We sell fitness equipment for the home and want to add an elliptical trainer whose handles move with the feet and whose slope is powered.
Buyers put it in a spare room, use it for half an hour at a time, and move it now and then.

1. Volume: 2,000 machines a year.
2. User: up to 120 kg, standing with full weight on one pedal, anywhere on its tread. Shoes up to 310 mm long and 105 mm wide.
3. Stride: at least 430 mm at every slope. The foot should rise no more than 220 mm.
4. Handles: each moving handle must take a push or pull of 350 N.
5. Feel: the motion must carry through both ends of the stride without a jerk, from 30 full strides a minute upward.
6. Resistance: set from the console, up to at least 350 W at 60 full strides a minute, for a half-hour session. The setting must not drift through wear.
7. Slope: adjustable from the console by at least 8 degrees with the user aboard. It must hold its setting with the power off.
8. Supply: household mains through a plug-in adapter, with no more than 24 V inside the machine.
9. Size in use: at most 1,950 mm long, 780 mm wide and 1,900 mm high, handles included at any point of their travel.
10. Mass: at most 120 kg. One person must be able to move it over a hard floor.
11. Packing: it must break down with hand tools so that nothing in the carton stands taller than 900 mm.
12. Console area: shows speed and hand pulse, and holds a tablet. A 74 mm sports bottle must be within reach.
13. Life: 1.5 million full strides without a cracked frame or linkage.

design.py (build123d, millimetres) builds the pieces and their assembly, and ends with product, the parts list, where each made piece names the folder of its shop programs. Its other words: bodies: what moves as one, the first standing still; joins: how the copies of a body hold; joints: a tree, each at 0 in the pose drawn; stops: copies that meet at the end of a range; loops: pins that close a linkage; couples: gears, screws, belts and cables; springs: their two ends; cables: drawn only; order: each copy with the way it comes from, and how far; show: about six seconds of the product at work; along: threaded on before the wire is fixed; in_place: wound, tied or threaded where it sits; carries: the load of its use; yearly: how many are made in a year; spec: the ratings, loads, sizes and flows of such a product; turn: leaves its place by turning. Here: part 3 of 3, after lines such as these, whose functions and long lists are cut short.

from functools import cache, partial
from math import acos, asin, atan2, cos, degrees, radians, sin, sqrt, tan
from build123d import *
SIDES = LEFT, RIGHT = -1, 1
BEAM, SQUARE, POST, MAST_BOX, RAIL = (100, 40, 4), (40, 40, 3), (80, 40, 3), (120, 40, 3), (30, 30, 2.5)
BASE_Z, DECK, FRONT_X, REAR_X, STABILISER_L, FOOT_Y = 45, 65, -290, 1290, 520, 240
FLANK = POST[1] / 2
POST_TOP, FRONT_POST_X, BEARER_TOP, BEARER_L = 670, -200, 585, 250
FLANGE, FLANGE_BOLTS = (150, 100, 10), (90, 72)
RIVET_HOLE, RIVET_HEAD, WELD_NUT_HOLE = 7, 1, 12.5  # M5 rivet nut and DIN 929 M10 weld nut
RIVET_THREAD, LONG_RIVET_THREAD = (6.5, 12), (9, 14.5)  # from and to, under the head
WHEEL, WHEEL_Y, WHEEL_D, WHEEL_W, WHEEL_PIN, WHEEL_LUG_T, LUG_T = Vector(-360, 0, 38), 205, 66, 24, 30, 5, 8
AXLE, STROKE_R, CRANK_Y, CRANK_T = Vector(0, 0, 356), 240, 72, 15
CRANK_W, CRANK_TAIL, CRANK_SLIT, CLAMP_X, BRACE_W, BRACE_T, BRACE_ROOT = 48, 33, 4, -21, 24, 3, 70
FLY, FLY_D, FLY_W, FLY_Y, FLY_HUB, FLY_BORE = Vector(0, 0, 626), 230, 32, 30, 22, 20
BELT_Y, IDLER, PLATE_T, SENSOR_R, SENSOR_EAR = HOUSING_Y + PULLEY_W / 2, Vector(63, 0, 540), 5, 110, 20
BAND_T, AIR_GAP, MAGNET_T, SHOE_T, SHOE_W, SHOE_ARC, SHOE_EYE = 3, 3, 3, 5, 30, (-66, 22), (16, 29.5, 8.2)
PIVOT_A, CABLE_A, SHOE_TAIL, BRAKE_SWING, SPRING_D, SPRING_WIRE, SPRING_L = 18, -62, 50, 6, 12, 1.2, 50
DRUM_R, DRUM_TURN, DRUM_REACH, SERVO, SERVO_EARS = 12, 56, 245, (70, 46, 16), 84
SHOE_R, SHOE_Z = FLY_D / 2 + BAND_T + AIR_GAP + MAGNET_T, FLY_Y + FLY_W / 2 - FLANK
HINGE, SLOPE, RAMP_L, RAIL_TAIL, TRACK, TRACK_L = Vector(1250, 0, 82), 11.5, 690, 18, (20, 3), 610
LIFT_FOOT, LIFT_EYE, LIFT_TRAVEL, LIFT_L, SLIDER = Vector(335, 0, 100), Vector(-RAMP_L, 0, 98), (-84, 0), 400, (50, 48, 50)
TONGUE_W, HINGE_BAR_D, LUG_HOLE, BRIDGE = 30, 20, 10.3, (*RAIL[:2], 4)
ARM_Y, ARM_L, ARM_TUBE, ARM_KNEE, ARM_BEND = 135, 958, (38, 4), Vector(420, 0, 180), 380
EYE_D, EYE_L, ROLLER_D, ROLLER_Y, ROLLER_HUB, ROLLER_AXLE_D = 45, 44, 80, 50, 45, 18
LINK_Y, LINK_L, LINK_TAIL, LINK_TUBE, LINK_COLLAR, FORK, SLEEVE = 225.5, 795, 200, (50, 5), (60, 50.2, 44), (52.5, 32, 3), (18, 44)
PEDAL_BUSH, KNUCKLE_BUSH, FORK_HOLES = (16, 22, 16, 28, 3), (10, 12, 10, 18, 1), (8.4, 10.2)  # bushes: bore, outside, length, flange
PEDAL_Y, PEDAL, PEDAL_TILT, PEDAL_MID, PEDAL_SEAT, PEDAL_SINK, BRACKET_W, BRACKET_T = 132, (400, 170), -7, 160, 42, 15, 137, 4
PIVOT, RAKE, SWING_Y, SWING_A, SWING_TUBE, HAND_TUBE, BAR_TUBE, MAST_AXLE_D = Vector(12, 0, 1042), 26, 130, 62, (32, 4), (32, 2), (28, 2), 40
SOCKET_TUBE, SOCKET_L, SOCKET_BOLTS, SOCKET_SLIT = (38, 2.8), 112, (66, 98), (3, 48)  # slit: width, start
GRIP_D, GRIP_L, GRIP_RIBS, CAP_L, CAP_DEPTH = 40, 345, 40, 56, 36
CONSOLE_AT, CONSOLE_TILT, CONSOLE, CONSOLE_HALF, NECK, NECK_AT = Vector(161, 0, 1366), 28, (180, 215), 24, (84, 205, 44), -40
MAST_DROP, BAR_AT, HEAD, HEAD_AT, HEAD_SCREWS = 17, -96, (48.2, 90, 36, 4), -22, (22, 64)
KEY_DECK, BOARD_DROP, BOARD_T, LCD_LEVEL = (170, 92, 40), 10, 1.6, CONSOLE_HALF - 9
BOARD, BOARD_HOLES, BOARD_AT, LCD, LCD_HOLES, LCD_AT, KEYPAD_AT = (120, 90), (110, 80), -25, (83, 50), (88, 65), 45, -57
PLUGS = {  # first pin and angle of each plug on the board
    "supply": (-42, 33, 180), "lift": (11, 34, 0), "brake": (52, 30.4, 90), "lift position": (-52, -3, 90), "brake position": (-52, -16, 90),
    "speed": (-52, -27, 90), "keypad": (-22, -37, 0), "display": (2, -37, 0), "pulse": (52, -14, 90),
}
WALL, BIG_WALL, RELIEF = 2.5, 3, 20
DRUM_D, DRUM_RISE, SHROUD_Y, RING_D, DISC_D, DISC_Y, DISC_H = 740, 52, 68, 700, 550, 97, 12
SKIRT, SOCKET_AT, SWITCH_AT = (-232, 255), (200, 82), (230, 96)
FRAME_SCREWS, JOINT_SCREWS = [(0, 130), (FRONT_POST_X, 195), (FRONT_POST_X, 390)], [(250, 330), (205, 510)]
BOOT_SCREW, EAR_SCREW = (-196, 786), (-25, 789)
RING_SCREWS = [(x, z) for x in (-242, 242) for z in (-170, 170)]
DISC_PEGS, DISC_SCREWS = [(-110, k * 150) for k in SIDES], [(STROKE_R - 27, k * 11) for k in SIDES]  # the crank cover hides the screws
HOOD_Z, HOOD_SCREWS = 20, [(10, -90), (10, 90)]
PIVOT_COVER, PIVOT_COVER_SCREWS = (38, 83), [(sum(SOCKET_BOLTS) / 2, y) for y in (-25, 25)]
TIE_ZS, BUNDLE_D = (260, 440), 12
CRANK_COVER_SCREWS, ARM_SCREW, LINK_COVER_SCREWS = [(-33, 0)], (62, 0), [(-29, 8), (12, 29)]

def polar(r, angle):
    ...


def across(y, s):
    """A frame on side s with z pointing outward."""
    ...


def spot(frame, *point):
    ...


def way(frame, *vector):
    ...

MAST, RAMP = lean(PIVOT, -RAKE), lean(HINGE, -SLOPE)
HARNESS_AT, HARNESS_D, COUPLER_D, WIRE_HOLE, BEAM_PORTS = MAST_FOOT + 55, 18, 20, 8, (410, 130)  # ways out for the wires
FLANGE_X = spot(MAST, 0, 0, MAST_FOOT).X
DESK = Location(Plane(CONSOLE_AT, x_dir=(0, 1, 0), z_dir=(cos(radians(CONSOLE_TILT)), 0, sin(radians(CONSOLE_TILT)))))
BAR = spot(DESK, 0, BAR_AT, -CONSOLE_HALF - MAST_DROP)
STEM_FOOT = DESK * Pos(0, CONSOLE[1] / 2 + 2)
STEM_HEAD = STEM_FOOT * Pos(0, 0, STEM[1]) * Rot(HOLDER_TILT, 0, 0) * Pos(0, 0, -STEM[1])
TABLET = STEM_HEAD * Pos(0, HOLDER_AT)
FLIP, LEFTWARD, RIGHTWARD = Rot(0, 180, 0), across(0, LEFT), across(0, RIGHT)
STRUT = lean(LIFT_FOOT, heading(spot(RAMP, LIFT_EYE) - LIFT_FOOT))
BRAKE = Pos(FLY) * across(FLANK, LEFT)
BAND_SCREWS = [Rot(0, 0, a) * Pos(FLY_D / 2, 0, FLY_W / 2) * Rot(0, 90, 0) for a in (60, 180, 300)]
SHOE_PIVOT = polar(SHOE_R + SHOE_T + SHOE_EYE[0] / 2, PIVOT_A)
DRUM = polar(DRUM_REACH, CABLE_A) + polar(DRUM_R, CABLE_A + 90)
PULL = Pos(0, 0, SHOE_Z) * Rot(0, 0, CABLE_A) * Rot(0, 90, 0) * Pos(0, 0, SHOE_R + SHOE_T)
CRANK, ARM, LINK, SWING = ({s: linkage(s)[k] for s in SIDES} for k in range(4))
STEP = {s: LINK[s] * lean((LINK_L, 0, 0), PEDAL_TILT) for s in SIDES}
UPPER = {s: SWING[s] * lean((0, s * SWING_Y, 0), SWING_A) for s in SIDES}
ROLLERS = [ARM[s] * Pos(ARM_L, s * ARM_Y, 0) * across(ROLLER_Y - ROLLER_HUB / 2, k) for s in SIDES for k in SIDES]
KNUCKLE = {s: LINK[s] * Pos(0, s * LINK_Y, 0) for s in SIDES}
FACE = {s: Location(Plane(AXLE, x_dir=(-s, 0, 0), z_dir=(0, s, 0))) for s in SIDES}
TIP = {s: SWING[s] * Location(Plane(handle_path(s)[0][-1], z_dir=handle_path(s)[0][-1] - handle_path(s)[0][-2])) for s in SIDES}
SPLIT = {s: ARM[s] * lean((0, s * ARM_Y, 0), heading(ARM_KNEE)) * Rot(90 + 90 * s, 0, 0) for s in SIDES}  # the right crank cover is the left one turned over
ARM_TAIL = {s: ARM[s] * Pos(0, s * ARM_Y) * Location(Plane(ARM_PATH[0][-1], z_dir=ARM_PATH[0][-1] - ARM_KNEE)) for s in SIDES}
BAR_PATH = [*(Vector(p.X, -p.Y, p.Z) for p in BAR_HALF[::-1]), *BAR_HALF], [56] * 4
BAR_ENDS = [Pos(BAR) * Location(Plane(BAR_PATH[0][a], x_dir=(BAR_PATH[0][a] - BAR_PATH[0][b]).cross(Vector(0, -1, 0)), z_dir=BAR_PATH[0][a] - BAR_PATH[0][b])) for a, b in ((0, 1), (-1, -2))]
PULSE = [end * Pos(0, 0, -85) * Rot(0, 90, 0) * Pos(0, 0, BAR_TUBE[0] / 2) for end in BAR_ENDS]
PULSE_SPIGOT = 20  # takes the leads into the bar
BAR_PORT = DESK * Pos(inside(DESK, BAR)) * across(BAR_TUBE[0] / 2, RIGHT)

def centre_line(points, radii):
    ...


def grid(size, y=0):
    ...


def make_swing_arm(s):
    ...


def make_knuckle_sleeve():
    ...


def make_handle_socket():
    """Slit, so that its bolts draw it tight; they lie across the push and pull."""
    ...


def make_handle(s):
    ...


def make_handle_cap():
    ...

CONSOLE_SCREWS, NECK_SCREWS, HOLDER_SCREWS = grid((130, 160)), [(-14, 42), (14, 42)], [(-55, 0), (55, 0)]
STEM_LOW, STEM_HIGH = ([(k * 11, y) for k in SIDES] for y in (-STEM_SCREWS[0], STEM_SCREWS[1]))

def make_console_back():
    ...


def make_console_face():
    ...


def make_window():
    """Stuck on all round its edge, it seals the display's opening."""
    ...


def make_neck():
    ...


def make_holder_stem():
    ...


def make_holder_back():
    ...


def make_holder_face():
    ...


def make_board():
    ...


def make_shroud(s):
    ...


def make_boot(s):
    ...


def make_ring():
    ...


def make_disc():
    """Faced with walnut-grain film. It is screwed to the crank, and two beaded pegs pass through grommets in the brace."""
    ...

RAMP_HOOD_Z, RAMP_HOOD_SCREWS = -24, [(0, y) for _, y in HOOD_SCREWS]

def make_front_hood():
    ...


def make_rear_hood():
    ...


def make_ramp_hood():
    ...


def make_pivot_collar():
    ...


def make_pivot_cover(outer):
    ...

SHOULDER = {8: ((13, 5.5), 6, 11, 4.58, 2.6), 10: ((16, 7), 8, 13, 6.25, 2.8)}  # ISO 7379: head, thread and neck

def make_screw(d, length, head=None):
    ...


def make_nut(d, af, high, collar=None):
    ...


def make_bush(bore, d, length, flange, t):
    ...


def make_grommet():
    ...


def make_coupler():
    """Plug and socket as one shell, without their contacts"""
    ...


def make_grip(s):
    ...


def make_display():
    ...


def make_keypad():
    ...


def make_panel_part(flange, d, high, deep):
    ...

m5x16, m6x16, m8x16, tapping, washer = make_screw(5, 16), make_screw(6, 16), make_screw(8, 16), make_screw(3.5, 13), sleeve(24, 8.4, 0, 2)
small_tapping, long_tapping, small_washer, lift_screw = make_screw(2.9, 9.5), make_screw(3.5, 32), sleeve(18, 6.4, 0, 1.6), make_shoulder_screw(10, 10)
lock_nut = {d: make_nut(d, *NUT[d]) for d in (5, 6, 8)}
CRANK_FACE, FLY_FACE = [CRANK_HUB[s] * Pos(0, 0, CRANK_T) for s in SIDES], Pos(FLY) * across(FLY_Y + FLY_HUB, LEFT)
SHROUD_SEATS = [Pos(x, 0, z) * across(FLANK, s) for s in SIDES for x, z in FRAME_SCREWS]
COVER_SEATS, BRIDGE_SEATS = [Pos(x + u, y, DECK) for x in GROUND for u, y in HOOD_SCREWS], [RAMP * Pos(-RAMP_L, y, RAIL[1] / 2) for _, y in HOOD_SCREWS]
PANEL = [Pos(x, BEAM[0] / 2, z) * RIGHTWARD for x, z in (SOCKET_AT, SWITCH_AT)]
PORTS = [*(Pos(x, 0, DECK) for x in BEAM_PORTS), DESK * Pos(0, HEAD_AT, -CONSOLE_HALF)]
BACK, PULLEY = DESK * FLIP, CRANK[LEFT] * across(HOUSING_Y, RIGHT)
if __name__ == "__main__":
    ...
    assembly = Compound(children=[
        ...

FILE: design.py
        *[KNUCKLE[s] * RIGHTWARD * Pos(*at, WALL) * long_tapping for s in SIDES for at in LINK_COVER_SCREWS],  # Link cover screw
        SWING[LEFT] * make_swing_arm(LEFT),  # Left swing arm-1
        SWING[RIGHT] * make_swing_arm(RIGHT),  # Right swing arm-1
        *[KNUCKLE[s] * RIGHTWARD * make_knuckle_sleeve() for s in SIDES],  # Knuckle sleeve
        *[KNUCKLE[s] * across(SLEEVE[1] / 2, k) * make_bush(*KNUCKLE_BUSH) for s in SIDES for k in SIDES],  # Knuckle bush
        *[UPPER[s] * make_handle_socket() for s in SIDES],  # Handle socket
        SWING[LEFT] * make_handle(LEFT),  # Left handle-1
        SWING[RIGHT] * make_handle(RIGHT),  # Right handle-1
        *[UPPER[s] * Pos(x, 0) * across(SOCKET_TUBE[0] / 2, s) * make_screw(6, 45) for s in SIDES for x in SOCKET_BOLTS],  # Handle bolt

        *[UPPER[s] * Pos(x, 0) * across(SOCKET_TUBE[0] / 2, -s) * lock_nut[6] for s in SIDES for x in SOCKET_BOLTS],  # Handle nut
        SWING[LEFT] * make_grip(LEFT),  # Left grip-1
        SWING[RIGHT] * make_grip(RIGHT),  # Right grip-1
        *[TIP[s] * Pos(0, 0, -CAP_DEPTH) * make_handle_cap() for s in SIDES],  # Handle cap
        *[MAST * across(FLANK + 0.5, s) * make_pivot_collar() for s in SIDES],  # Pivot collar
        *[UPPER[s] * across(0, s) * make_pivot_cover(True) for s in SIDES],  # Pivot cover outer
        *[UPPER[s] * across(0, -s) * make_pivot_cover(False) for s in SIDES],  # Pivot cover inner
        *[UPPER[s] * across(0, -s) * Pos(*at, WALL) * small_tapping for s in SIDES for at in PIVOT_COVER_SCREWS],  # Pivot cover screw
        FACE[LEFT] * make_shroud(LEFT),  # Left shroud-1
        FACE[RIGHT] * make_shroud(RIGHT),  # Right shroud-1
        FACE[LEFT] * make_boot(LEFT),  # Left boot-1
        FACE[RIGHT] * make_boot(RIGHT),  # Right boot-1
        *[Pos(x, 0, z) * across(floor + WALL, RIGHT) * long_tapping for (x, z), floor in ((BOOT_SCREW, 0), (EAR_SCREW, BIG_WALL))],  # Boot screw
        *[seat * Pos(0, 0, RIVET_HEAD + WALL) * m5x16 for seat in SHROUD_SEATS],  # Shroud screw
        *[Pos(x, 0, z) * across(WALL, RIGHT) * make_screw(5, 12) for x, z in JOINT_SCREWS],  # Joint screw
        *[Pos(x, 0, z) * across(WALL, LEFT) * lock_nut[5] for x, z in JOINT_SCREWS],  # Joint nut
        *[FACE[s] * Pos(0, 0, SHROUD_Y) * make_ring() for s in SIDES],  # Ring
        *[FACE[s] * Pos(*at, SHROUD_Y - BIG_WALL) * FLIP * tapping for s in SIDES for at in RING_SCREWS],  # Ring screw
        *[CRANK[s] * across(DISC_Y - DISC_H, s) * make_disc() for s in SIDES],  # Disc
        *[face * Pos(*at, BRACE_T) * make_grommet() for face in CRANK_FACE for at in DISC_PEGS],  # Disc grommet
        *[face * Pos(*at, WALL) * make_screw(5, 12) for face in CRANK_FACE for at in DISC_SCREWS],  # Disc screw
        PANEL[0] * make_panel_part(13.8, 12, 2, 14),  # Power socket-1
        *[at * Pos(0, 0, -BIG_WALL) * FLIP * make_nut(12, 14, 4.3) for at in PANEL],  # Panel nut
        PANEL[1] * make_panel_part(17.5, 12, 5, 14),  # Power switch-1
        Pos(FRONT_X, 0, HOOD_Z) * make_front_hood(),  # Front cover-1
        Pos(REAR_X, 0, HOOD_Z) * make_rear_hood(),  # Rear cover-1
        RAMP * Pos(-RAMP_L, 0, RAMP_HOOD_Z) * make_ramp_hood(),  # Ramp cover-1
        *[seat * Pos(0, 0, RIVET_HEAD + WALL) * m5x16 for seat in COVER_SEATS],  # Cover screw
        *[seat * Pos(0, 0, RIVET_HEAD + WALL) * make_screw(5, 20) for seat in BRIDGE_SEATS],  # Long cover screw
        *[at * make_bush(HARNESS_D - 4, HARNESS_D + 0.08, 5.5, HARNESS_D + 3, 1.5) for at in PORTS],  # Cable bush
        MAST * Pos(0, 0, HARNESS_AT) * across(MAST_BOX[1] / 2, RIGHT) * make_coupler(),  # Mast connector-1
        BACK * make_console_back(),  # Console back-1
        *[DESK * Pos(*at, WALL - CONSOLE_HALF) * make_screw(4, 8) for at in grid(HEAD_SCREWS, HEAD_AT)],  # Console screw
        BACK * Pos(0, NECK_AT, CONSOLE_HALF) * make_neck(),  # Neck cover-1
        *[DESK * Pos(*at, WALL - CONSOLE_HALF) * long_tapping for at in NECK_SCREWS],  # Neck screw
        DESK * Pos(0, BOARD_AT, -BOARD_DROP) * make_board(),  # Control board-1
        *[DESK * Pos(*at, BOARD_T - BOARD_DROP) * small_tapping for at in grid(BOARD_HOLES, BOARD_AT)],  # Board screw
        DESK * make_console_face(),  # Console face-1
        *[DESK * Pos(*at, WALL) * tapping for at in CONSOLE_SCREWS],  # Face screw
        DESK * Pos(0, LCD_AT, LCD_LEVEL) * make_display(),  # Display-1
        *[DESK * Pos(*at, LCD_LEVEL - BOARD_T) * FLIP * make_screw(2.2, 6.5) for at in grid(LCD_HOLES, LCD_AT)],  # Display screw
        DESK * Pos(0, LCD_AT, CONSOLE_HALF) * make_window(),  # Window-1
        DESK * Pos(0, KEYPAD_AT, KEY_DECK[2]) * make_keypad(),  # Keypad-1
        STEM_FOOT * make_holder_stem(),  # Holder stem-1
        *[frame * Pos(*at) * tapping for frame, points in ((STEM_FOOT, STEM_LOW), (STEM_HEAD, STEM_HIGH)) for at in points],  # Stem screw
        TABLET * FLIP * make_holder_back(),  # Holder back-1
        TABLET * make_holder_face(),  # Holder face-1
        *[TABLET * Pos(*at, WALL) * tapping for at in HOLDER_SCREWS],  # Holder screw
    ])


# The product

LOCKED = "End bolt", "Pivot bolt", "Mast bolt", "Pedal pin bolt", "Pulley screw", "Band screw", "Wheel screw", "Shoe screw", "Hinge screw", "Foot screw", "Slider screw", "Roller screw"


def full(name):
    return f"{name}, thread lock" if name in LOCKED else name


def c(name, *numbers):
    return [f"{full(name)}-{n}" for n in numbers or (1,)]


def every(name, count):
    return c(name, *range(1, count + 1))


def on(s, name, count=1, skip=0):
    """The copies of one side."""
    return every(name, skip + count * (2 if s == RIGHT else 1))[-count:]


def pairs(kind, ones, others):
    """Joins each of the ones to its own among the others, or to the only one."""
    return [[one, other, kind] for one, other in zip(ones, others * len(ones))]


def made(material, finish, *names):
    return {name: {"folder": name.lower().replace(" ", "_"), "material": material, "finish": finish} for name in names}


def bought(what, *names, **words):
    return {full(name): {"bought": what, **words} for name in names}


def thread(male, d, start, end, pitch=None):
    return {"male": male, "d": d, "pitch": pitch or {4: 0.7, 5: 0.8, 6: 1, 8: 1.25, 10: 1.5}[d], "from": start, "to": end}


def shoulder_screw(d, length, *names):
    _, size, reach, _, undercut = SHOULDER[d]
    threads = [thread(True, size, [0, 0, -undercut], [0, 0, -reach])]
    return bought(f"shoulder screw {d} x {length}, M{size}, ISO 7379, 12.9", *names, material="alloy steel 12.9", finish="blackened steel", threads=threads)


def put(copies, direction=(0, 0, 1), travel=120, **words):
    return {"put": copies, "from": direction, "travel": travel, **words}


def group(name, first, *steps):
    return {"group": name, "steps": [{"put": first}, *steps]}


def joint(name, base, at, axis=(0, 1, 0), **words):
    return {"name": name, "type": "hinge", "on": base, "moves": name, "at": at, "axis": axis, **words}


def leads(points, name, pins=(0, 1), d=2):
    """A pair of wires through (body, place, direction) to two pins of a plug."""
    runs = [[(body, Vector(at) + (0, k * (d / 2 + 0.2), 0), direction) for body, at, direction in points] for k in SIDES]
    return [cable(d, colour, *run, plug(name, pin)) for run, pin, colour in zip(runs, pins, ("red plastic", "black plastic"))]


HAND = {LEFT: "Left", RIGHT: "Right"}
NAME = {LEFT: "left", RIGHT: "right"}
OUT = {s: (0, s, 0) for s in SIDES}
IN = {s: (0, -s, 0) for s in SIDES}
FORE, AFT, BELOW, ABOVE = (-1, 0, 0), (1, 0, 0), (0, 0, -1), (0, 0, 1)
TO_USER, FROM_USER, PULL_WAY = way(DESK, 0, 0, 1), way(DESK, 0, 0, -1), way(BRAKE * PULL, 0, 0, 1)
BLACK, GOLD, PAINT, DARK = "#232326 plastic", "#d8b48a paint", "#232326 paint", "blackened steel"


def end_bolt(washer, n, s):
    return [put(washer, OUT[s], 30), put(c("End bolt", n), OUT[s], 30)]


def bearing(name, n):
    return c(f"{name} outer ring", n) + c(f"{name} inner ring", n)


def side_bodies(s):
    i = 1 + (s == RIGHT)
    return {
        f"{NAME[s]} arm": on(s, "Roller arm") + on(s, "Arm plug") + on(s, "Eye") + on(s, "Eye circlip", 2) + on(s, "Eye bearing outer ring", 2) + on(s, "Roller axle") + on(s, "Hub cheek", 2) + on(s, "Pedal hub") + on(s, "Pedal bush", 2)
        + on(s, "Roller bearings", 2) + on(s, "Roller washer", 2) + on(s, "Roller screw", 2) + on(s, "Roller cap", 2) + on(s, "Roller cap sleeve", 2) + on(s, "Crank cover top") + on(s, "Crank cover bottom") + on(s, "Crank cover screw") + on(s, "Arm screw"),
        f"{NAME[s]} pedal": on(s, "Pedal link") + on(s, "Link collar") + on(s, "Link plug") + on(s, "Fork") + on(s, "Pedal pin") + on(s, "Pedal bracket") + on(s, "Pedal rib") + on(s, "Side plate") + on(s, "Pedal pin bolt") + on(s, "Side screw", 2) + on(s, "Side bolt") + c(f"{HAND[s]} pedal")
        + on(s, "Side screw nut", 2) + on(s, "Side bolt nut") + on(s, "Pedal nut", 4)
        + on(s, "Pedal washer", 4) + on(s, "Pedal screw", 4) + on(s, "Knuckle screw") + on(s, "Knuckle nut") + on(s, "Link cover left") + on(s, "Link cover right") + on(s, "Link cover screw", 2),
        f"{NAME[s]} handle": c(f"{HAND[s]} swing arm") + c(f"{HAND[s]} handle") + c(f"{HAND[s]} grip") + on(s, "Bearing housing", skip=2) + on(s, "Housing circlip", 2, 4) + on(s, "Main bearing outer ring", 2, 4) + on(s, "Knuckle sleeve") + on(s, "Knuckle bush", 2)
        + on(s, "Handle socket") + on(s, "Handle bolt", 2) + on(s, "Handle nut", 2) + on(s, "Handle cap") + on(s, "Pivot cover outer") + on(s, "Pivot cover inner") + on(s, "Pivot cover screw", 2),
        f"{NAME[s]} wheel": c("Transport wheel", i),
    }


def side_joints(s):
    return [
        joint(f"{NAME[s]} arm", "crank", spot(ARM[s], 0, s * ARM_Y, 0)),
        joint(f"{NAME[s]} pedal", f"{NAME[s]} arm", spot(STEP[s], 0, s * PEDAL_Y, 0)),
        joint(f"{NAME[s]} handle", "frame", UPPER[s].position),
        joint(f"{NAME[s]} wheel", "frame", WHEEL + (0, s * WHEEL_Y, 0)),
    ]


def side_joins(s):
    arm, link, swing = on(s, "Roller arm"), on(s, "Pedal link"), c(f"{HAND[s]} swing arm")
    return [
        *pairs("weld", on(s, "Crank pin") + on(s, "Disc brace"), on(s, "Crank")),
        *pairs("clamp", on(s, "Crank"), c("Crank axle")),
        *pairs("snap", on(s, "Disc grommet", 2), on(s, "Disc brace")),
        *pairs("press", on(s, "Disc grommet", 2), on(s, "Disc")),
        *pairs("weld", on(s, "Eye") + on(s, "Roller axle") + on(s, "Hub cheek", 2), arm),
        *pairs("weld", on(s, "Hub cheek", 2), on(s, "Pedal hub")),
        *pairs("press", on(s, "Eye bearing outer ring", 2), on(s, "Eye")),
        *pairs("press", on(s, "Pedal bush", 2), on(s, "Pedal hub")),
        *pairs("press", on(s, "Arm plug") + on(s, "Link plug"), arm + link),
        *pairs("press", on(s, "Roller cap", 2) + on(s, "Roller screw", 2), on(s, "Roller cap sleeve", 2)),
        *pairs("press", on(s, "Foot cover") + on(s, "Foot screw"), on(s, "Foot cover sleeve")),
        *pairs("weld", on(s, "Fork") + on(s, "Link collar") + on(s, "Pedal bracket"), link),
        *pairs("weld", on(s, "Pedal pin"), on(s, "Link collar")),
        *pairs("weld", on(s, "Pedal rib"), on(s, "Pedal bracket")),
        *pairs("weld", on(s, "Bearing housing", skip=2) + on(s, "Knuckle sleeve"), swing),
        *pairs("weld", on(s, "Handle socket"), on(s, "Bearing housing", skip=2)),
        *pairs("press", on(s, "Knuckle bush", 2), on(s, "Knuckle sleeve")),
        *pairs("glue", c(f"{HAND[s]} grip") + on(s, "Handle cap"), c(f"{HAND[s]} handle")),
    ]

def side_order(s):
    """From the shroud outward."""
    i, name, rise, top = 1 + (s == RIGHT), NAME[s], way(STEP[s], 0, 0, 1), way(SPLIT[s], 0, 0, 1)
    both = list(zip(SIDES, (2 * i - 1, 2 * i)))
    tip = way(TIP[s], 0, 0, 1)
    return [
        group(f"{name} crank", on(s, "Crank"), put(on(s, "Crank pin"), OUT[s], 30), put(on(s, "Disc brace"), OUT[s], 15), put(on(s, "Disc grommet", 2), OUT[s], 15),
              put(on(s, "Clamp screw"), AFT, 70), put(on(s, "Clamp nut"), FORE, 20)),
        put(on(s, "Crank key"), OUT[s], 20), put([f"@{name} crank"], OUT[s], 40), *end_bolt(on(s, "Crank washer"), i, s), put(on(s, "Disc"), OUT[s]), put(on(s, "Disc screw", 2), OUT[s], 25),
        group(f"{name} roller arm", on(s, "Roller arm"), put(on(s, "Eye"), way(SPLIT[s], -1, 0, 0), 60), put(on(s, "Roller axle"), OUT[s]), put(on(s, "Hub cheek", 2)), put(on(s, "Pedal hub"), OUT[s]), put(on(s, "Arm plug"), way(ARM_TAIL[s], 0, 0, 1), 20),
              *[put(c("Eye circlip", n), OUT[k], 20) for k, n in both], put(bearing("Eye bearing", 2 * i - 1), OUT[LEFT], 20), put(on(s, "Eye spacer"), OUT[RIGHT], 40), put(bearing("Eye bearing", 2 * i), OUT[RIGHT], 20),
              *[step for k, n in both for step in (put(c("Pedal bush", n), OUT[k], 30), put(c("Roller", n) + c("Roller bearings", n), OUT[k], 60),
                                                   put(c("Roller washer", n), OUT[k], 20), put(c("Roller screw", n), OUT[k], 30), put(c("Roller cap sleeve", n), OUT[k], 10))]),
        put([f"@{name} roller arm"], OUT[s], 200, turn={"at": ARM[s].position, "axis": (0, 1, 0), "angle": -1}), *end_bolt(on(s, "Pin washer"), 2 + i, s), *[put(c("Roller cap", n), OUT[k], 20) for k, n in both],
        put(on(s, "Crank cover top"), top, 60), put(on(s, "Crank cover bottom"), -top, 45), put(on(s, "Crank cover screw") + on(s, "Arm screw"), -top, 66),
        group(f"{name} pedal link", on(s, "Pedal link"), put(on(s, "Link collar"), way(LINK[s], 1, 0, 0), 230), put(on(s, "Fork"), FORE), put(on(s, "Pedal pin"), IN[s], 20), put(on(s, "Pedal bracket"), rise, 80), put(on(s, "Pedal rib"), -rise, 60), put(on(s, "Link plug"), way(LINK[s], 1, 0, 0), 20),
              put(c(f"{HAND[s]} pedal"), rise, 60), put(on(s, "Pedal washer", 4), rise, 30), put(on(s, "Pedal screw", 4), rise, 30), put(on(s, "Pedal nut", 4), -rise, 60)),
        put([f"@{name} pedal link"], OUT[s], 200), put(on(s, "Side plate"), IN[s], 20), put(on(s, "Pedal pin bolt") + on(s, "Side screw", 2) + on(s, "Side bolt"), IN[s], 24),
        {"put": on(s, "Side screw nut", 2) + on(s, "Side bolt nut"), "path": [(0, 14 * s, 0), -60 * rise]},
        put(on(s, "Pivot collar"), OUT[s], 150),
        group(f"{name} swing arm", c(f"{HAND[s]} swing arm"), put(on(s, "Bearing housing", skip=2), way(UPPER[s], 1, 0, 0), 60), put(on(s, "Handle socket"), way(UPPER[s], 1, 0, 0), 60), put(on(s, "Knuckle sleeve"), OUT[s], 60),
              *[step for k, n in both for step in (put(c("Housing circlip", 4 + n), OUT[k], 20), put(bearing("Main bearing", 4 + n), OUT[k], 20), put(c("Knuckle bush", n), OUT[k], 20))],
              put(c(f"{HAND[s]} handle"), way(UPPER[s], 1, 0, 0), 90), put(on(s, "Handle bolt", 2), OUT[s], 60), put(on(s, "Handle nut", 2), IN[s], 20), put(on(s, "Pivot cover inner"), IN[s], 60)),
        put([f"@{name} swing arm"], OUT[s], 150, turn={"at": PIVOT, "axis": (0, 1, 0), "angle": 5}), put(on(s, "Pivot washer"), OUT[s], 30), put(on(s, "Pivot bolt"), OUT[s], 30),
        put(on(s, "Knuckle screw"), OUT[RIGHT], 65), put(on(s, "Knuckle nut"), OUT[LEFT], 20),
        put(on(s, "Link cover left"), OUT[LEFT], 45), put(on(s, "Link cover right"), OUT[RIGHT], 45), put(on(s, "Link cover screw", 2), OUT[RIGHT], 75),
        put(on(s, "Pivot cover outer"), OUT[s], 50), {"put": on(s, "Pivot cover screw", 2), "path": [(0, -42 * s, 0), way(UPPER[s], 0, 0, -150)]},
        {"put": c(f"{HAND[s]} grip"), "along": f"{HAND[s]} handle-1"}, put(on(s, "Handle cap"), tip, 60),
    ]


def plug(name, pin=1):
    x, y, angle = PLUGS[name]
    pitch = 3.96 if name in ("supply", "lift") else 2.5  # VH and XH plugs
    return "frame", spot(DESK, polar(pin * pitch, angle) + (x, y + BOARD_AT, BOARD_T - BOARD_DROP + 2)), FROM_USER


def to_plug(name):
    """In through the console's back, under the board and round its nearest edge."""
    x, y, _ = PLUGS[name]
    out = Vector(x / abs(x), 0) if abs(x) > 50 else Vector(0, 1)
    under = DESK * Pos(x, y + BOARD_AT, -BOARD_DROP - 6)
    return [("frame", spot(DESK, 0, HEAD_AT, -CONSOLE_HALF), TO_USER), ("frame", under.position, way(DESK, out)), ("frame", spot(under, 18 * out + (0, 0, 12)), TO_USER)]


def riser(name):
    """Past the post, up behind the front post under the ties, and through the mast; each wire is drawn in one run through the mast's connector"""
    tied = [("frame", (FRONT_POST_X + (SQUARE[0] + BUNDLE_D) / 2, 0, z), ABOVE) for z in TIE_ZS]
    inner = [("frame", spot(MAST, 30, 0, z), way(MAST, 0, 0, 1)) for z in (HARNESS_AT + 80, 100)]
    return [("frame", (-60, 30, 84), FORE), *tied, ("frame", (-170, 57, BEARER_TOP + FLANGE[2]), ABOVE), ("frame", spot(MAST, 0, MAST_BOX[1] / 2 + 16, HARNESS_AT), OUT[LEFT]), ("frame", spot(MAST, 0, MAST_BOX[1] / 2, HARNESS_AT), OUT[LEFT]), *inner, *to_plug(name)]


def pulse_wires(s, sensor):
    """Along the inside of the handlebar, and out at its middle."""
    line = centre_line(*BAR_PATH)
    inner = [("frame", BAR + line @ (0.5 + s * t), -s * (line % (0.5 + s * t))) for t in (0.31, 0.26, 0.21, 0.12, 0.04)]
    return [("frame", spot(sensor, PULSE_SPIGOT, 0, -3), way(sensor, 0, 0, -1)), *inner, ("frame", BAR_PORT.position, way(DESK, 0, 1, 0)), *to_plug("pulse")]


def cable(d, colour, *points):
    return {"d": d, "finish": colour, "through": points}


LIFT_WIRES = [("strut", spot(STRUT, 70, 0, -36), way(STRUT, 0, 0, -1)), ("frame", (BEAM_PORTS[0], 0, DECK), BELOW), ("frame", (sum(BEAM_PORTS) / 2, 0, BASE_Z), FORE), ("frame", (BEAM_PORTS[1], 0, DECK), ABOVE), ("frame", (30, 33, 90), FORE)]
BRAKE_WIRES = [("frame", spot(BRAKE * Pos(DRUM), 0, -SERVO[1] / 2, 15), BELOW), ("frame", (100, 10, 110), BELOW), ("frame", (30, 36, 84), FORE)]
SOCKET_TAGS, SWITCH_TAGS = Vector(SOCKET_AT[0], BEAM[0] / 2 - 14, SOCKET_AT[1]), Vector(SWITCH_AT[0], BEAM[0] / 2 - 14, SWITCH_AT[1])

product = {
    "name": "Elliptical trainer with powered incline",
    "yearly": 2000,
    "pieces": {
        **made("mild steel S235", PAINT, "Beam", "Stabiliser", "Post", "Front post", "Bearer", "Frame flange", "Bearing housing", "Wheel lug", "Hinge lug", "Foot lug", "Idler plate", "Brake plate", "Spring seat",
               "Rail", "Ramp bridge", "Hinge bar", "Lift lug", "Mast", "Mast flange", "Mast head", "Handlebar", "Cage plate", "Cage cradle", "Cage ring",
               "Eye", "Disc brace", "Hub cheek", "Pedal hub", "Link collar", "Fork", "Pedal rib", "Side plate", "Knuckle sleeve", "Handle socket", "Brake shoe", "Shoe eye"),
        **made("structural steel S355", PAINT, "Crank", "Crank pin", "Mast axle", "Roller arm", "Roller axle", "Pedal link", "Pedal pin", "Pedal bracket", "Left swing arm", "Right swing arm", "Left handle", "Right handle", "Holder stem"),
        **made("structural steel S355", DARK, "Crank axle", "Pulley hub"),
        **made("mild steel S235", DARK, "Bearing spacer", "Crank spacer", "Eye spacer"),
        **made("steel C45", DARK, "Flywheel shaft", "Idler stud"),
        **made("cast iron", PAINT, "Flywheel"),
        **made("spring steel", "steel", "Brake spring"),
        **made("aluminium 6063-T6", "aluminium", "Conductor band"),
        **made("aluminium 6063-T6", "#d8b48a anodised aluminium", "Track", "Handle cap"),
        **made("PA6-GF30", BLACK, "Pulley"),
        **made("PP", BLACK, "Left pedal", "Right pedal"),
        **made("ABS", BLACK, "Left shroud", "Right shroud", "Left boot", "Right boot", "Front cover", "Rear cover", "Ramp cover", "Foot cover", "Roller cap", "Pivot collar", "Pivot cover outer", "Pivot cover inner",
               "Crank cover top", "Crank cover bottom", "Link cover left", "Link cover right", "Console back", "Console face", "Neck cover", "Holder back", "Holder face"),
        **made("ABS", GOLD, "Ring"),
        **made("ABS", "walnut", "Disc"),
        **made("acrylic", "clear", "Window"),
        **made("FR4", "green", "Control board"),
        **bought("BEARING 6005", "Main bearing outer ring", "Main bearing inner ring"),
        **bought("BEARING 6003", "Eye bearing outer ring", "Eye bearing inner ring"),
        **bought("belt idler pulley 47 x 22, bore 20, with two ball bearings", "Idler outer ring", "Idler inner ring", material="bearing steel", finish="steel"),
        **bought("ISO7380 M3x6", "Sensor screw"),
        **bought("ISO10642 M3x8", "Band screw"),
        **bought("ISO7380 M4x8", "Motor screw", "Console screw", "Cage screw"),
        **bought("ISO7380 M5x16", "Shroud screw", "Cover screw", finish=DARK),
        **bought("ISO7380 M5x20", "Long cover screw", finish=DARK),
        **bought("ISO7380 M5x12", "Joint screw", "Disc screw"),
        **bought("ISO7380 M6x12", "Pulley screw"),
        **bought("ISO7380 M6x16", "Side screw", "Pedal screw", finish=DARK),
        **bought("ISO7380 M6x45", "Handle bolt"),
        **bought("ISO7380 M8x16", "End bolt", "Pedal pin bolt", finish=DARK),
        **bought("ISO7380 M8x45", "Idler bolt"),
        **bought("ISO7380 M10x16", "Pivot bolt"),
        **bought("ISO7380 M10x20", "Mast bolt"),
        **bought("ISO4762 M6x16", "Roller screw"),
        **bought("ISO4762 M8x20", "Side bolt", finish=DARK),
        **bought("ISO4762 M8x60", "Clamp screw"),
        **bought("TAPPING 2.2x6.5", "Display screw"),
        **bought("TAPPING 2.9x9.5", "Board screw", "Pivot cover screw", finish=DARK),
        **bought("TAPPING 3.5x9.5", "Pulse screw", finish=DARK),
        **bought("TAPPING 3.5x13", "Ring screw", "Face screw", "Holder screw", "Stem screw", finish=DARK),
        **bought("TAPPING 3.5x32", "Crank cover screw", "Link cover screw", "Neck screw", "Boot screw", finish=DARK),
        **bought("TAPPING 3.5x50", "Arm screw", finish=DARK),
        **bought("ISO4032 M6", "Shoe nut"),
        **bought("ISO4032 M8", "Wheel nut", finish=DARK),
        **bought("ISO7040 M5", "Joint nut"),
        **bought("ISO7040 M6", "Handle nut", "Side screw nut", "Pedal nut"),
        **bought("ISO7040 M8", "Knuckle nut", "Idler nut", "Side bolt nut", "Clamp nut"),
        **bought("ISO2338 8x30", "Stop pin"),
        **bought("MAGNET 10x4", "Sensor magnet"),
        **shoulder_screw(10, WHEEL_PIN, "Wheel screw"),
        **shoulder_screw(8, 30, "Shoe screw"),
        **shoulder_screw(10, 10, "Hinge screw", "Foot screw", "Slider screw"),
        **shoulder_screw(10, 50, "Knuckle screw"),
        **bought("large or penny washer ISO7093 M8, 24 x 2, zinc steel", "End washer", material="steel", finish="zinc steel"),
        **bought("large or penny washer ISO7093 M6, 18 x 1.6, steel", "Roller washer", "Pedal washer", "Pulley washer", material="steel", finish=DARK),
        **bought("large or penny washer ISO7093 M10, 30 x 2.5, zinc steel", "Pivot washer", material="steel", finish="zinc steel"),
        **bought("large or penny washer M8, 30 x 1.5, zinc steel", "Crank washer", material="steel", finish="zinc steel"),
        **bought("thick washer DIN 7349 M8, 21 x 4, zinc steel", "Pin washer", material="steel", finish="zinc steel"),
        **bought("shim ring DIN 988 25 x 35 x 1, steel", "Crank shim", material="steel", finish="steel"),
        **bought("round spacer M6 x 4, bore 6.4, outside 10, steel", "Pulley sleeve", material="steel", finish="zinc steel"),
        **bought("blind rivet nut M5, flat head, sheet 0.5-3, steel", "Rivet nut", material="zinc steel", finish="zinc steel", threads=[thread(False, 5, *[[0, 0, -z] for z in RIVET_THREAD])]),
        **bought("blind rivet nut M5, flat head, sheet 3-5.5, steel", "Long rivet nut", material="zinc steel", finish="zinc steel", threads=[thread(False, 5, *[[0, 0, -z] for z in LONG_RIVET_THREAD])]),
        **bought("nylon tie 250 long, 4.8 wide", "Cable tie", material="PA6", finish=BLACK, grams=2),
        **bought("rubber grommet for a 12 mm hole, 12 x 8, 3 mm panel", "Disc grommet", material="rubber", finish="black rubber", grams=1.03, flexible=True),
        **bought("rubber sleeve 9.5 x 14.5 x 6", "Roller cap sleeve", material="rubber", finish="black rubber"),
        **bought("rubber sleeve 15.5 x 20.5 x 7", "Foot cover sleeve", material="rubber", finish="black rubber"),
        **bought("shaft circlip DIN 471 25 x 1.2", "Circlip", material="spring steel", finish=DARK, flexible=True),
        **bought("bore circlip DIN 472 47 x 1.75", "Housing circlip", material="spring steel", finish=DARK, flexible=True),
        **bought("bore circlip DIN 472 35 x 1.5", "Eye circlip", material="spring steel", finish=DARK, flexible=True),
        **bought("parallel key DIN 6885 A 6 x 6 x 16", "Key", material="steel C45", finish="steel"),
        **bought("square-ended parallel key DIN 6885 B 8 x 7 x 14", "Crank key", material="steel C45", finish="steel"),
        **bought("weld nut DIN 929 M10", "Weld nut", material="mild steel S235", finish=PAINT, threads=[thread(False, 10, [0, 0, 0], [0, 0, 9.2])]),
        **bought("levelling foot, fixed base M10 x 40, base 56, 150 kg", "Foot", material="steel", finish="black rubber", grams=70, threads=[thread(True, 10, [0, 0, 14], [0, 0, 54])]),
        **bought("transport wheel 66 x 24, hub 29, bore 10, plain bearing", "Transport wheel", material="PP", finish=BLACK, grams=55),
        **bought("grooved polyurethane track roller 80 x 40, groove 24 x 2, bore 12, ball-bearing, 200 kg", "Roller", material="polyurethane", finish=BLACK, grams=300),
        **bought("grooved polyurethane track roller 80 x 40, groove 24 x 2, bore 12, ball-bearing, 200 kg", "Roller bearings", material="bearing steel", finish="steel"),
        **bought("flanged sintered bush 16 x 22 x 16, flange 28 x 3", "Pedal bush", material="sintered bronze", finish="bronze"),
        **bought("flanged plain bush 10 x 12 x 10, flange 18, plastic", "Knuckle bush", material="acetal (POM)", finish=BLACK),
        **bought("ribbed belt 8PJ 1156", "Belt", material="rubber", finish="black rubber"),
        **bought("neodymium arc magnet N35H 26 x 30 x 3, nickel-plated", "Brake magnet", material="neodymium", finish="nickel", grams=17),  # poles alternate; 6 to 69 N m at the crank at 60 rpm
        **bought("hollow cable adjuster screw M5 x 5", "Cable screw", material="steel", finish="zinc steel", threads=[thread(True, 5, [0, 0, 0], [0, 0, -5])]),
        **bought("resistance gear motor 12 V 3 W, 1.5 N m, self-locking worm, with cable drum and position potentiometer", "Brake motor", "Brake motor drum", material="ABS", finish=BLACK),
        **bought("track linear actuator 12 V 36 W, 3000 N, 4 mm/s, stroke 84, self-locking, with end switches and position potentiometer", "Actuator", material="aluminium", finish=PAINT, grams=1800,
                 threads=[thread(False, 8, [0, -TONGUE_W / 2, 0], [0, TONGUE_W / 2, 0])]),
        **bought("track linear actuator 12 V 36 W, 3000 N, 4 mm/s, stroke 84, self-locking, with end switches and position potentiometer", "Actuator slider", material="aluminium", finish=PAINT, grams=200,
                 threads=[thread(False, 8, [0, s * 10.1, 0], [0, s * SLIDER[1] / 2, 0]) for s in SIDES]),
        **bought("reed switch speed sensor", "Speed sensor", material="ABS", finish=BLACK, grams=5),
        **bought("hand pulse sensor with two stainless contacts", "Pulse sensor", material="ABS", finish=BLACK, grams=15),
        **bought("ribbed foam grip sleeve 32 x 40 x 345", "Left grip", "Right grip", material="foam", finish="black rubber", grams=30),
        **bought("flat tube plug 38 x 4", "Arm plug", material="HDPE", finish=BLACK, grams=6),
        **bought("flat tube plug 50 x 5", "Link plug", material="HDPE", finish=BLACK, grams=9),
        **bought("press-in cable bush, nylon, hole 18, bore 14", "Cable bush", material="PA6", finish=BLACK, grams=1),
        **bought("press-in cable bush, nylon, hole 8, bore 6", "Bar bush", material="PA6", finish=BLACK, grams=0.2),
        **bought("14-way plug with press-in panel socket, hole 20, 5 A", "Mast connector", material="PA6", finish=BLACK, grams=12),
        **bought("domed tube plug 28 x 2", "Bar plug", material="HDPE", finish=BLACK, grams=6),
        **bought("graphic LCD module 128 x 64 dots, 93 x 70, 5 V", "Display", material="glass", finish="blue, lit", grams=70),
        **bought("self-adhesive membrane keypad, 6 keys", "Keypad", material="PET", finish="dark grey plastic", grams=8),
        **bought("DC barrel socket, panel 5.5 x 2.5, M12, 12 V 5 A", "Power socket", material="PA6-GF30", finish=BLACK, grams=3, threads=[thread(True, 12, [0, 0, -14], [0, 0, 0], 1)]),  # for a 60 W mains adapter
        **bought("panel nut M12 x 1", "Panel nut", material="brass", finish="nickel", threads=[thread(False, 12, [0, 0, 0], [0, 0, 4.3], 1)]),
        **bought("on-off push switch, M12 neck, 12 V 6 A", "Power switch", material="PA6", finish=BLACK, grams=5, threads=[thread(True, 12, [0, 0, -14], [0, 0, 0], 1)]),
    },
    "bodies": {
        "frame": c("Beam"),
        "crank": c("Crank axle") + c("Pulley hub") + c("Pulley") + every("Pulley sleeve", 6) + every("Pulley washer", 6) + every("Pulley screw", 6) + c("Sensor magnet") + c("Bearing spacer") + c("Crank spacer") + c("Crank shim")
        + [copy for name in ("Main bearing inner ring", "Crank key", "Crank", "Clamp screw", "Clamp nut", "Crank washer", "Crank pin", "Pin washer", "Eye spacer", "Disc brace", "Disc") for copy in every(name, 2)]
        + every("Disc grommet", 4) + every("Disc screw", 4) + every("End bolt", 4) + every("Eye bearing inner ring", 4),
        "flywheel": c("Flywheel shaft") + c("Key") + c("Flywheel") + c("Conductor band") + every("Band screw", 3) + c("Circlip") + c("Main bearing inner ring", 3, 4) + c("End washer") + c("End bolt", 5),
        "idler": c("Idler outer ring"),
        "brake": c("Brake shoe") + c("Shoe eye") + every("Brake magnet", 4) + c("Cable screw"),
        "drum": c("Brake motor drum"),
        "ramp": every("Rail", 4) + every("Track", 4) + c("Ramp bridge") + c("Hinge bar") + every("Lift lug", 2) + every("Hinge screw", 2) + c("Ramp cover") + every("Long rivet nut", 2) + every("Long cover screw", 2),
        "strut": c("Actuator") + every("Foot screw", 2) + every("Foot cover", 2) + every("Foot cover sleeve", 2),
        "incline": c("Actuator slider") + every("Slider screw", 2),
        **side_bodies(LEFT), **side_bodies(RIGHT),
        **{f"roller {n}": c("Roller", n) for n in range(1, 5)},
    },
    "joins": [
        *pairs("weld", every("Stabiliser", 2) + c("Post") + c("Front post") + every("Foot lug", 2), c("Beam")),
        *pairs("weld", c("Weld nut", 1, 2) + every("Wheel lug", 2), c("Stabiliser", 1)),
        *pairs("weld", c("Weld nut", 3, 4) + every("Hinge lug", 2), c("Stabiliser", 2)),
        *pairs("weld", c("Bearer") + every("Bearing housing", 2) + c("Idler plate") + c("Brake plate"), c("Post")),
        *pairs("weld", c("Front post") + c("Frame flange"), c("Bearer")),
        *pairs("weld", c("Spring seat") + c("Pulley hub") + c("Shoe eye"), c("Brake plate") + c("Crank axle") + c("Brake shoe")),
        *pairs("glue", every("Main bearing outer ring", 8), c("Bearing housing", 1, 1, 2, 2, 3, 3, 4, 4)),  # retaining compound
        *pairs("press", every("Pulley sleeve", 6), c("Pulley")),
        *pairs("press", every("Main bearing inner ring", 4), c("Crank axle", 1, 1) + c("Flywheel shaft", 1, 1)),
        *pairs("crimp", every("Rivet nut", 10) + every("Long rivet nut", 2), (c("Post") + c("Front post", 1, 1)) * 2 + c("Stabiliser", 1, 1, 2, 2) + c("Ramp bridge", 1, 1)),
        *pairs("tie", every("Cable tie", 2), c("Front post")),
        *pairs("press", every("Stop pin", 2), c("Brake plate")),
        *pairs("glue", c("Conductor band") + c("Sensor magnet"), c("Flywheel") + c("Pulley")),
        *pairs("glue", every("Brake magnet", 4), c("Brake shoe")),
        *pairs("weld", every("Rail", 4) + every("Lift lug", 2), c("Ramp bridge")),
        *pairs("weld", every("Rail", 4), c("Hinge bar")),
        *pairs("glue", every("Track", 4), every("Rail", 4)),
        *pairs("weld", c("Mast flange") + c("Mast axle") + c("Mast head") + c("Handlebar"), c("Mast")),
        *pairs("weld", c("Cage cradle") + c("Cage ring"), c("Cage plate")),
        *pairs("weld", c("Cage ring"), c("Cage cradle")),
        *pairs("press", every("Bar plug", 2) + c("Bar bush"), c("Handlebar")),
        *pairs("press", every("Cable bush", 3) + c("Mast connector"), c("Beam", 1, 1) + c("Mast head") + c("Mast")),
        *pairs("press", every("Pivot collar", 2), c("Mast axle")),
        *pairs("glue", c("Keypad") + c("Window"), c("Console face")),
        *side_joins(LEFT), *side_joins(RIGHT),
    ],
    "joints": [
        joint("crank", "frame", AXLE),
        joint("flywheel", "frame", FLY),
        joint("idler", "frame", IDLER + (0, BELT_Y, 0)),
        joint("brake", "frame", spot(BRAKE * Pos(SHOE_PIVOT), 0, 0, 20), (0, -1, 0), range=[0, BRAKE_SWING]),
        joint("drum", "frame", spot(BRAKE * Pos(DRUM), 0, 0, 20), (0, -1, 0), range=[0, DRUM_TURN], holds_by=c("Brake motor") + c("Brake motor drum")),
        joint("ramp", "frame", HINGE),
        joint("strut", "frame", LIFT_FOOT),
        joint("incline", "strut", spot(RAMP, LIFT_EYE), way(STRUT, 1, 0, 0), type="slide", range=LIFT_TRAVEL, holds_by=c("Actuator") + c("Actuator slider")),
        *side_joints(LEFT), *side_joints(RIGHT),
        *[joint(f"roller {n + 1}", f"{NAME[SIDES[n // 2]]} arm", spot(at, 0, 0, ROLLER_HUB / 2)) for n, at in enumerate(ROLLERS)],
    ],
    "stops": [
        *[{"joint": "brake", "at": at, "between": ["Brake shoe-1", f"Stop pin-{n + 1}"]} for n, at in enumerate((0, BRAKE_SWING))],
        *[{"joint": "incline", "at": at, "between": ["Actuator slider-1", "Actuator-1"]} for at in LIFT_TRAVEL],  # its end switches stop it just before
    ],

    "loops": [
        {"between": ["ramp", "incline"], "at": spot(RAMP, LIFT_EYE), "axis": [0, 1, 0]},
        # The slots are open tracks, on which weight keeps the grooved rollers
        *[{"between": ["ramp", f"{NAME[s]} arm"], "type": "slot", "along": way(RAMP, 1, 0, 0), "at": spot(ARM[s], ARM_L, s * ARM_Y, 0), "axis": [0, 1, 0]} for s in SIDES],
        *[{"between": [f"{NAME[s]} pedal", f"{NAME[s]} handle"], "at": KNUCKLE[s].position, "axis": [0, 1, 0]} for s in SIDES],
    ],
    "couples": [
        {"follows": "flywheel", "drive": "crank", "between": ["Flywheel shaft-1", "Pulley-1"], "belt": "Belt-1"},
        {"follows": "idler", "drive": "crank", "between": ["Idler outer ring-1", "Pulley-1"], "belt": "Belt-1", "crossed": True},
        {"follows": "brake", "drive": "drum", "ratio": BRAKE_SWING / DRUM_TURN, "cable": True},
    ],
    "springs": [{"copy": "Brake spring-1", "from": ["brake", spot(BRAKE * PULL, 0, 0, 0)], "to": ["frame", spot(BRAKE * PULL, 0, 0, SPRING_L)]}],
    "cables": [
        # The brake cable's nipples, and the wires' plugs and tags, are left off; a grey cable has several cores
        cable(1.5, "steel", *[(body, spot(BRAKE * PULL, 0, 0, z), PULL_WAY) for body, z in (("brake", 0), ("frame", SPRING_L), ("drum", DRUM_REACH - SHOE_R - SHOE_T))]),
        cable(2, "red plastic", ("frame", SOCKET_TAGS, OUT[LEFT]), ("frame", SWITCH_TAGS + (0, 0, 4), OUT[RIGHT])),
        cable(2, "red plastic", ("frame", SWITCH_TAGS - (0, 0, 4), OUT[LEFT]), ("frame", (60, 30, 80), FORE), *riser("supply"), plug("supply", 0)),
        cable(2, "black plastic", ("frame", SOCKET_TAGS - (0, 0, 4), OUT[LEFT]), ("frame", (60, 27, 76), FORE), *riser("supply"), plug("supply")),
        cable(2, "black plastic", ("frame", SOCKET_TAGS - (0, 0, 4), OUT[LEFT]), ("frame", (195, -32, 200), ABOVE), ("frame", spot(BRAKE * Pos(DRUM), SERVO_EARS / 2 + 3, 0, PLATE_T + 3.5), FORE)),  # drains the frame's static
        *leads(LIFT_WIRES + riser("lift"), "lift"),
        cable(3, "grey plastic", *LIFT_WIRES, *riser("lift position"), plug("lift position")),
        *leads(BRAKE_WIRES + riser("brake"), "brake"),
        cable(3, "grey plastic", *BRAKE_WIRES, *riser("brake position"), plug("brake position")),
        *leads([("frame", AXLE + (-12, FLANK + 2, -SENSOR_R), FORE), ("frame", AXLE + (-46, FLANK + 2, -SENSOR_R), FORE), ("frame", (-100, 10, 230), FORE), *riser("speed")[1:]], "speed", d=1.2),
        *leads(pulse_wires(LEFT, PULSE[0]), "pulse", d=1.2),
        *leads(pulse_wires(RIGHT, PULSE[1]), "pulse", (3, 2), 1.2),
        cable(4, "grey plastic", ("frame", spot(DESK, 0, LCD_AT - 32, LCD_LEVEL - BOARD_T), FROM_USER), ("frame", spot(DESK, 0, BOARD_AT, 4), way(DESK, 0, -1, 0)), plug("display")),
        cable(3, "grey plastic", ("frame", spot(DESK, 0, KEYPAD_AT, KEY_DECK[2]), FROM_USER), plug("keypad")),
    ],
    "order": [
        # Weldments are reamed, tapped and powder-coated before anything bought goes on, and wires go in before the covers
        {"put": c("Beam")}, put(c("Stabiliser", 1), FORE), put(c("Stabiliser", 2), AFT), put(every("Weld nut", 4), BELOW, 12),
        put(c("Post") + c("Front post") + every("Foot lug", 2)), put(c("Bearer")), put(c("Frame flange")), put(every("Bearing housing", 2) + c("Idler plate"), OUT[RIGHT]),
        put(every("Wheel lug", 2) + every("Hinge lug", 2), FORE, 60), put(c("Brake plate"), OUT[LEFT]), put(c("Spring seat"), OUT[LEFT]),
        put(every("Foot", 4), BELOW, 50), put(c("Cable bush", 1, 2) + c("Rivet nut", 7, 8, 9, 10), ABOVE, 15),
        *[step for s in SIDES for step in (put(on(s, "Transport wheel"), OUT[s], 40), put(on(s, "Wheel screw"), OUT[s], 50), put(on(s, "Wheel nut"), IN[s], 15), put(on(s, "Rivet nut", 3), OUT[s], 15))],
        *[put(c("Housing circlip", n + 1), OUT[SIDES[n % 2]], 30) for n in range(4)],
        put(c("Speed sensor"), OUT[RIGHT]), put(c("Sensor screw"), OUT[RIGHT]),
        group("axle", c("Crank axle"), put(c("Pulley hub"), OUT[RIGHT]), put(bearing("Main bearing", 2), OUT[LEFT], 130), put(c("Bearing spacer"), OUT[LEFT]), put(c("Pulley"), OUT[RIGHT]), put(every("Pulley sleeve", 6), OUT[RIGHT], 10),
              put(every("Pulley washer", 6), OUT[RIGHT], 10), put(every("Pulley screw", 6), OUT[RIGHT], 20), put(c("Sensor magnet"), OUT[LEFT], 20)),
        group("shaft", c("Flywheel shaft"), put(bearing("Main bearing", 4), OUT[LEFT], 90)),
        put(["@axle"], OUT[RIGHT], 150), put(["@shaft"], OUT[RIGHT]), *[put(bearing("Main bearing", n), OUT[LEFT], 80) for n in (1, 3)],
        put(c("Crank spacer"), OUT[LEFT], 80), put(c("Crank shim"), OUT[RIGHT], 30), put(c("Circlip"), OUT[LEFT]), put(c("Key"), AFT, 10),
        group("wheel", c("Flywheel"), put(c("Conductor band"), OUT[LEFT], 50), *[put(c("Band screw", n), way(LEFTWARD * place, 0, 0, 1), 12) for n, place in enumerate(BAND_SCREWS, 1)]),
        put(["@wheel"], OUT[LEFT], 60), *end_bolt(c("End washer"), 5, LEFT),
        {"put": c("Belt"), "in_place": "wound"},  # an endless belt, slipped over both pulleys
        group("tensioner", c("Idler stud"), put(bearing("Idler", 1), OUT[RIGHT], 30)), put(["@tensioner"], OUT[RIGHT], 40), put(c("End washer", 2), OUT[RIGHT]), put(c("Idler bolt"), OUT[RIGHT]), put(c("Idler nut"), OUT[LEFT], 22),
        put(every("Stop pin", 2), OUT[LEFT], 40),
        group("shoe", c("Brake shoe"), put(c("Shoe eye"), AFT, 30), put(every("Brake magnet", 4), OUT[LEFT], 40), put(c("Cable screw", 1), PULL_WAY, 15)),
        put(["@shoe"], OUT[LEFT], 60), put(c("Shoe screw"), OUT[LEFT], 50), put(c("Shoe nut"), OUT[RIGHT], 12), put(c("Cable screw", 2), -PULL_WAY, 12), put(c("Brake spring"), OUT[LEFT], 30),
        put(c("Brake motor") + c("Brake motor drum"), OUT[LEFT], 40), put(every("Motor screw", 2), OUT[LEFT], 30),
        group("rails", c("Ramp bridge"), put(every("Rail", 4), way(RAMP, 1, 0, 0)), put(every("Lift lug", 2)), put(c("Hinge bar"), OUT[LEFT], 450), put(every("Track", 4)),
              put(every("Long rivet nut", 2), way(RAMP, 0, 0, 1), 15), put(c("Ramp cover"), way(RAMP, 0, 0, 1), 150), put(every("Long cover screw", 2), way(RAMP, 0, 0, 1), 40)),
        put(["@rails"]), *[put(on(s, "Hinge screw"), OUT[s], 40) for s in SIDES],
        put(c("Actuator") + c("Actuator slider"), way(STRUT, 0, 0, 1), 100),
        *[step for s in SIDES for step in (put(on(s, "Foot screw") + on(s, "Slider screw"), OUT[s], 40), put(on(s, "Foot cover sleeve"), OUT[s], 10), put(on(s, "Foot cover"), OUT[s], 40))],
        {"put": every("Cable tie", 2), "in_place": "tied"},
        put(c("Front cover") + c("Rear cover")), put(every("Cover screw", 4), ABOVE, 80),
        group("left side", c("Left shroud"), put(c("Ring", 1), OUT[LEFT], 30), put(on(LEFT, "Ring screw", 4), OUT[RIGHT], 30)),
        group("right side", c("Right shroud"), put(c("Ring", 2), OUT[RIGHT], 30), put(on(RIGHT, "Ring screw", 4), OUT[LEFT], 30), put(c("Power socket") + c("Power switch"), OUT[RIGHT], 30), put(every("Panel nut", 2), OUT[LEFT], 20)),
        *[step for s in SIDES for step in (put([f"@{NAME[s]} side"], OUT[s]), put(on(s, "Shroud screw", 3), OUT[s], 80))],
        put(every("Joint screw", 2), OUT[RIGHT], 90), put(every("Joint nut", 2), OUT[LEFT], 90),
        group("mast", c("Mast"), put(c("Mast flange"), BELOW), put(c("Mast axle"), OUT[LEFT], 200), put(c("Handlebar") + c("Mast head"), TO_USER, 60),
              put(c("Mast connector"), OUT[RIGHT], 15), put(c("Cable bush", 3), TO_USER, 10), {"put": c("Bar bush"), "path": [way(DESK, 0, 6, 0), 40 * TO_USER]}),
        # The mast goes in through the hatch of the closed housing, so the machine is packed with it off
        {"put": ["@mast"], "turn": {"at": (FLANGE_X - FLANGE[0] / 2, 0, BEARER_TOP + FLANGE[2]), "axis": (0, 1, 0), "angle": -14}, "path": [(21, 0, 50), (12, 0, 160)]}, put(every("Mast bolt", 4), ABOVE, 180),
        *[put(c(f"{HAND[s]} boot"), OUT[s], 80) for s in SIDES], put(every("Boot screw", 2), OUT[RIGHT], 90),
        *side_order(LEFT), *side_order(RIGHT),
        group("cage", c("Cage plate"), put(c("Cage ring"), way(MAST, 1, 0, 0), 20), put(c("Cage cradle"), way(MAST, 0, 0, -1), 100)), put(["@cage"], way(MAST, 1, 0, 0), 40), put(every("Cage screw", 2), way(MAST, 1, 0, 0), 15),
        *[step for s, end, place in zip(SIDES, BAR_ENDS, PULSE) for step in (put(on(s, "Bar plug"), way(end, 0, 0, 1), 30), put(on(s, "Pulse sensor"), way(place, 0, 0, 1), 20), put(on(s, "Pulse screw"), way(place, 0, 0, 1), 20))],
        {"put": c("Neck cover"), "path": [50 * FROM_USER, way(DESK, 0, 220, 0)]},
        group("holder", c("Holder back"), put(c("Holder stem"), TO_USER, 30), put(c("Stem screw", 3, 4), way(TABLET, 0, 0, 1), 30), put(c("Holder face"), way(TABLET, 0, 0, 1), 30), put(every("Holder screw", 2), way(TABLET, 0, 0, 1), 30)),
        put(c("Console back"), TO_USER, 50), put(every("Console screw", 4) + every("Neck screw", 2), TO_USER, 60), put(["@holder"], TO_USER, 50), put(c("Stem screw", 1, 2), TO_USER, 40),
        put(c("Control board"), TO_USER, 40), put(every("Board screw", 4), TO_USER, 30),
        group("face", c("Console face"), put(c("Display"), FROM_USER, 40), put(every("Display screw", 4), FROM_USER, 30), put(c("Keypad") + c("Window"), TO_USER, 20)),
        put(["@face"], TO_USER, 50), put(every("Face screw", 4), TO_USER, 40),
    ],
    "show": [
        {"light": True, "seconds": 0.5},
        {"move": {"crank": -720}, "seconds": 3, "steady": True},
        {"move": {"incline": LIFT_TRAVEL[0], "drum": DRUM_TURN, "crank": -1080}, "seconds": 1.5, "steady": True},
        {"move": {"incline": 0, "drum": 0, "crank": -1440}, "seconds": 1.5, "steady": True},
    ],
    "carries": [{"on": c("Left pedal"), "newtons": 1300}],  # on either pedal, one at a time
    "spec": {"volts": 12, "watts": 60, "size": [1745, 680, 1720], "grams": 112000,
             "loads": [{"joint": "crank", "newton_metres": 60}, {"on": "Left handle-1", "newtons": 400, "way": AFT, "at": spot(TIP[LEFT], 0, 0, -150)}]},
}
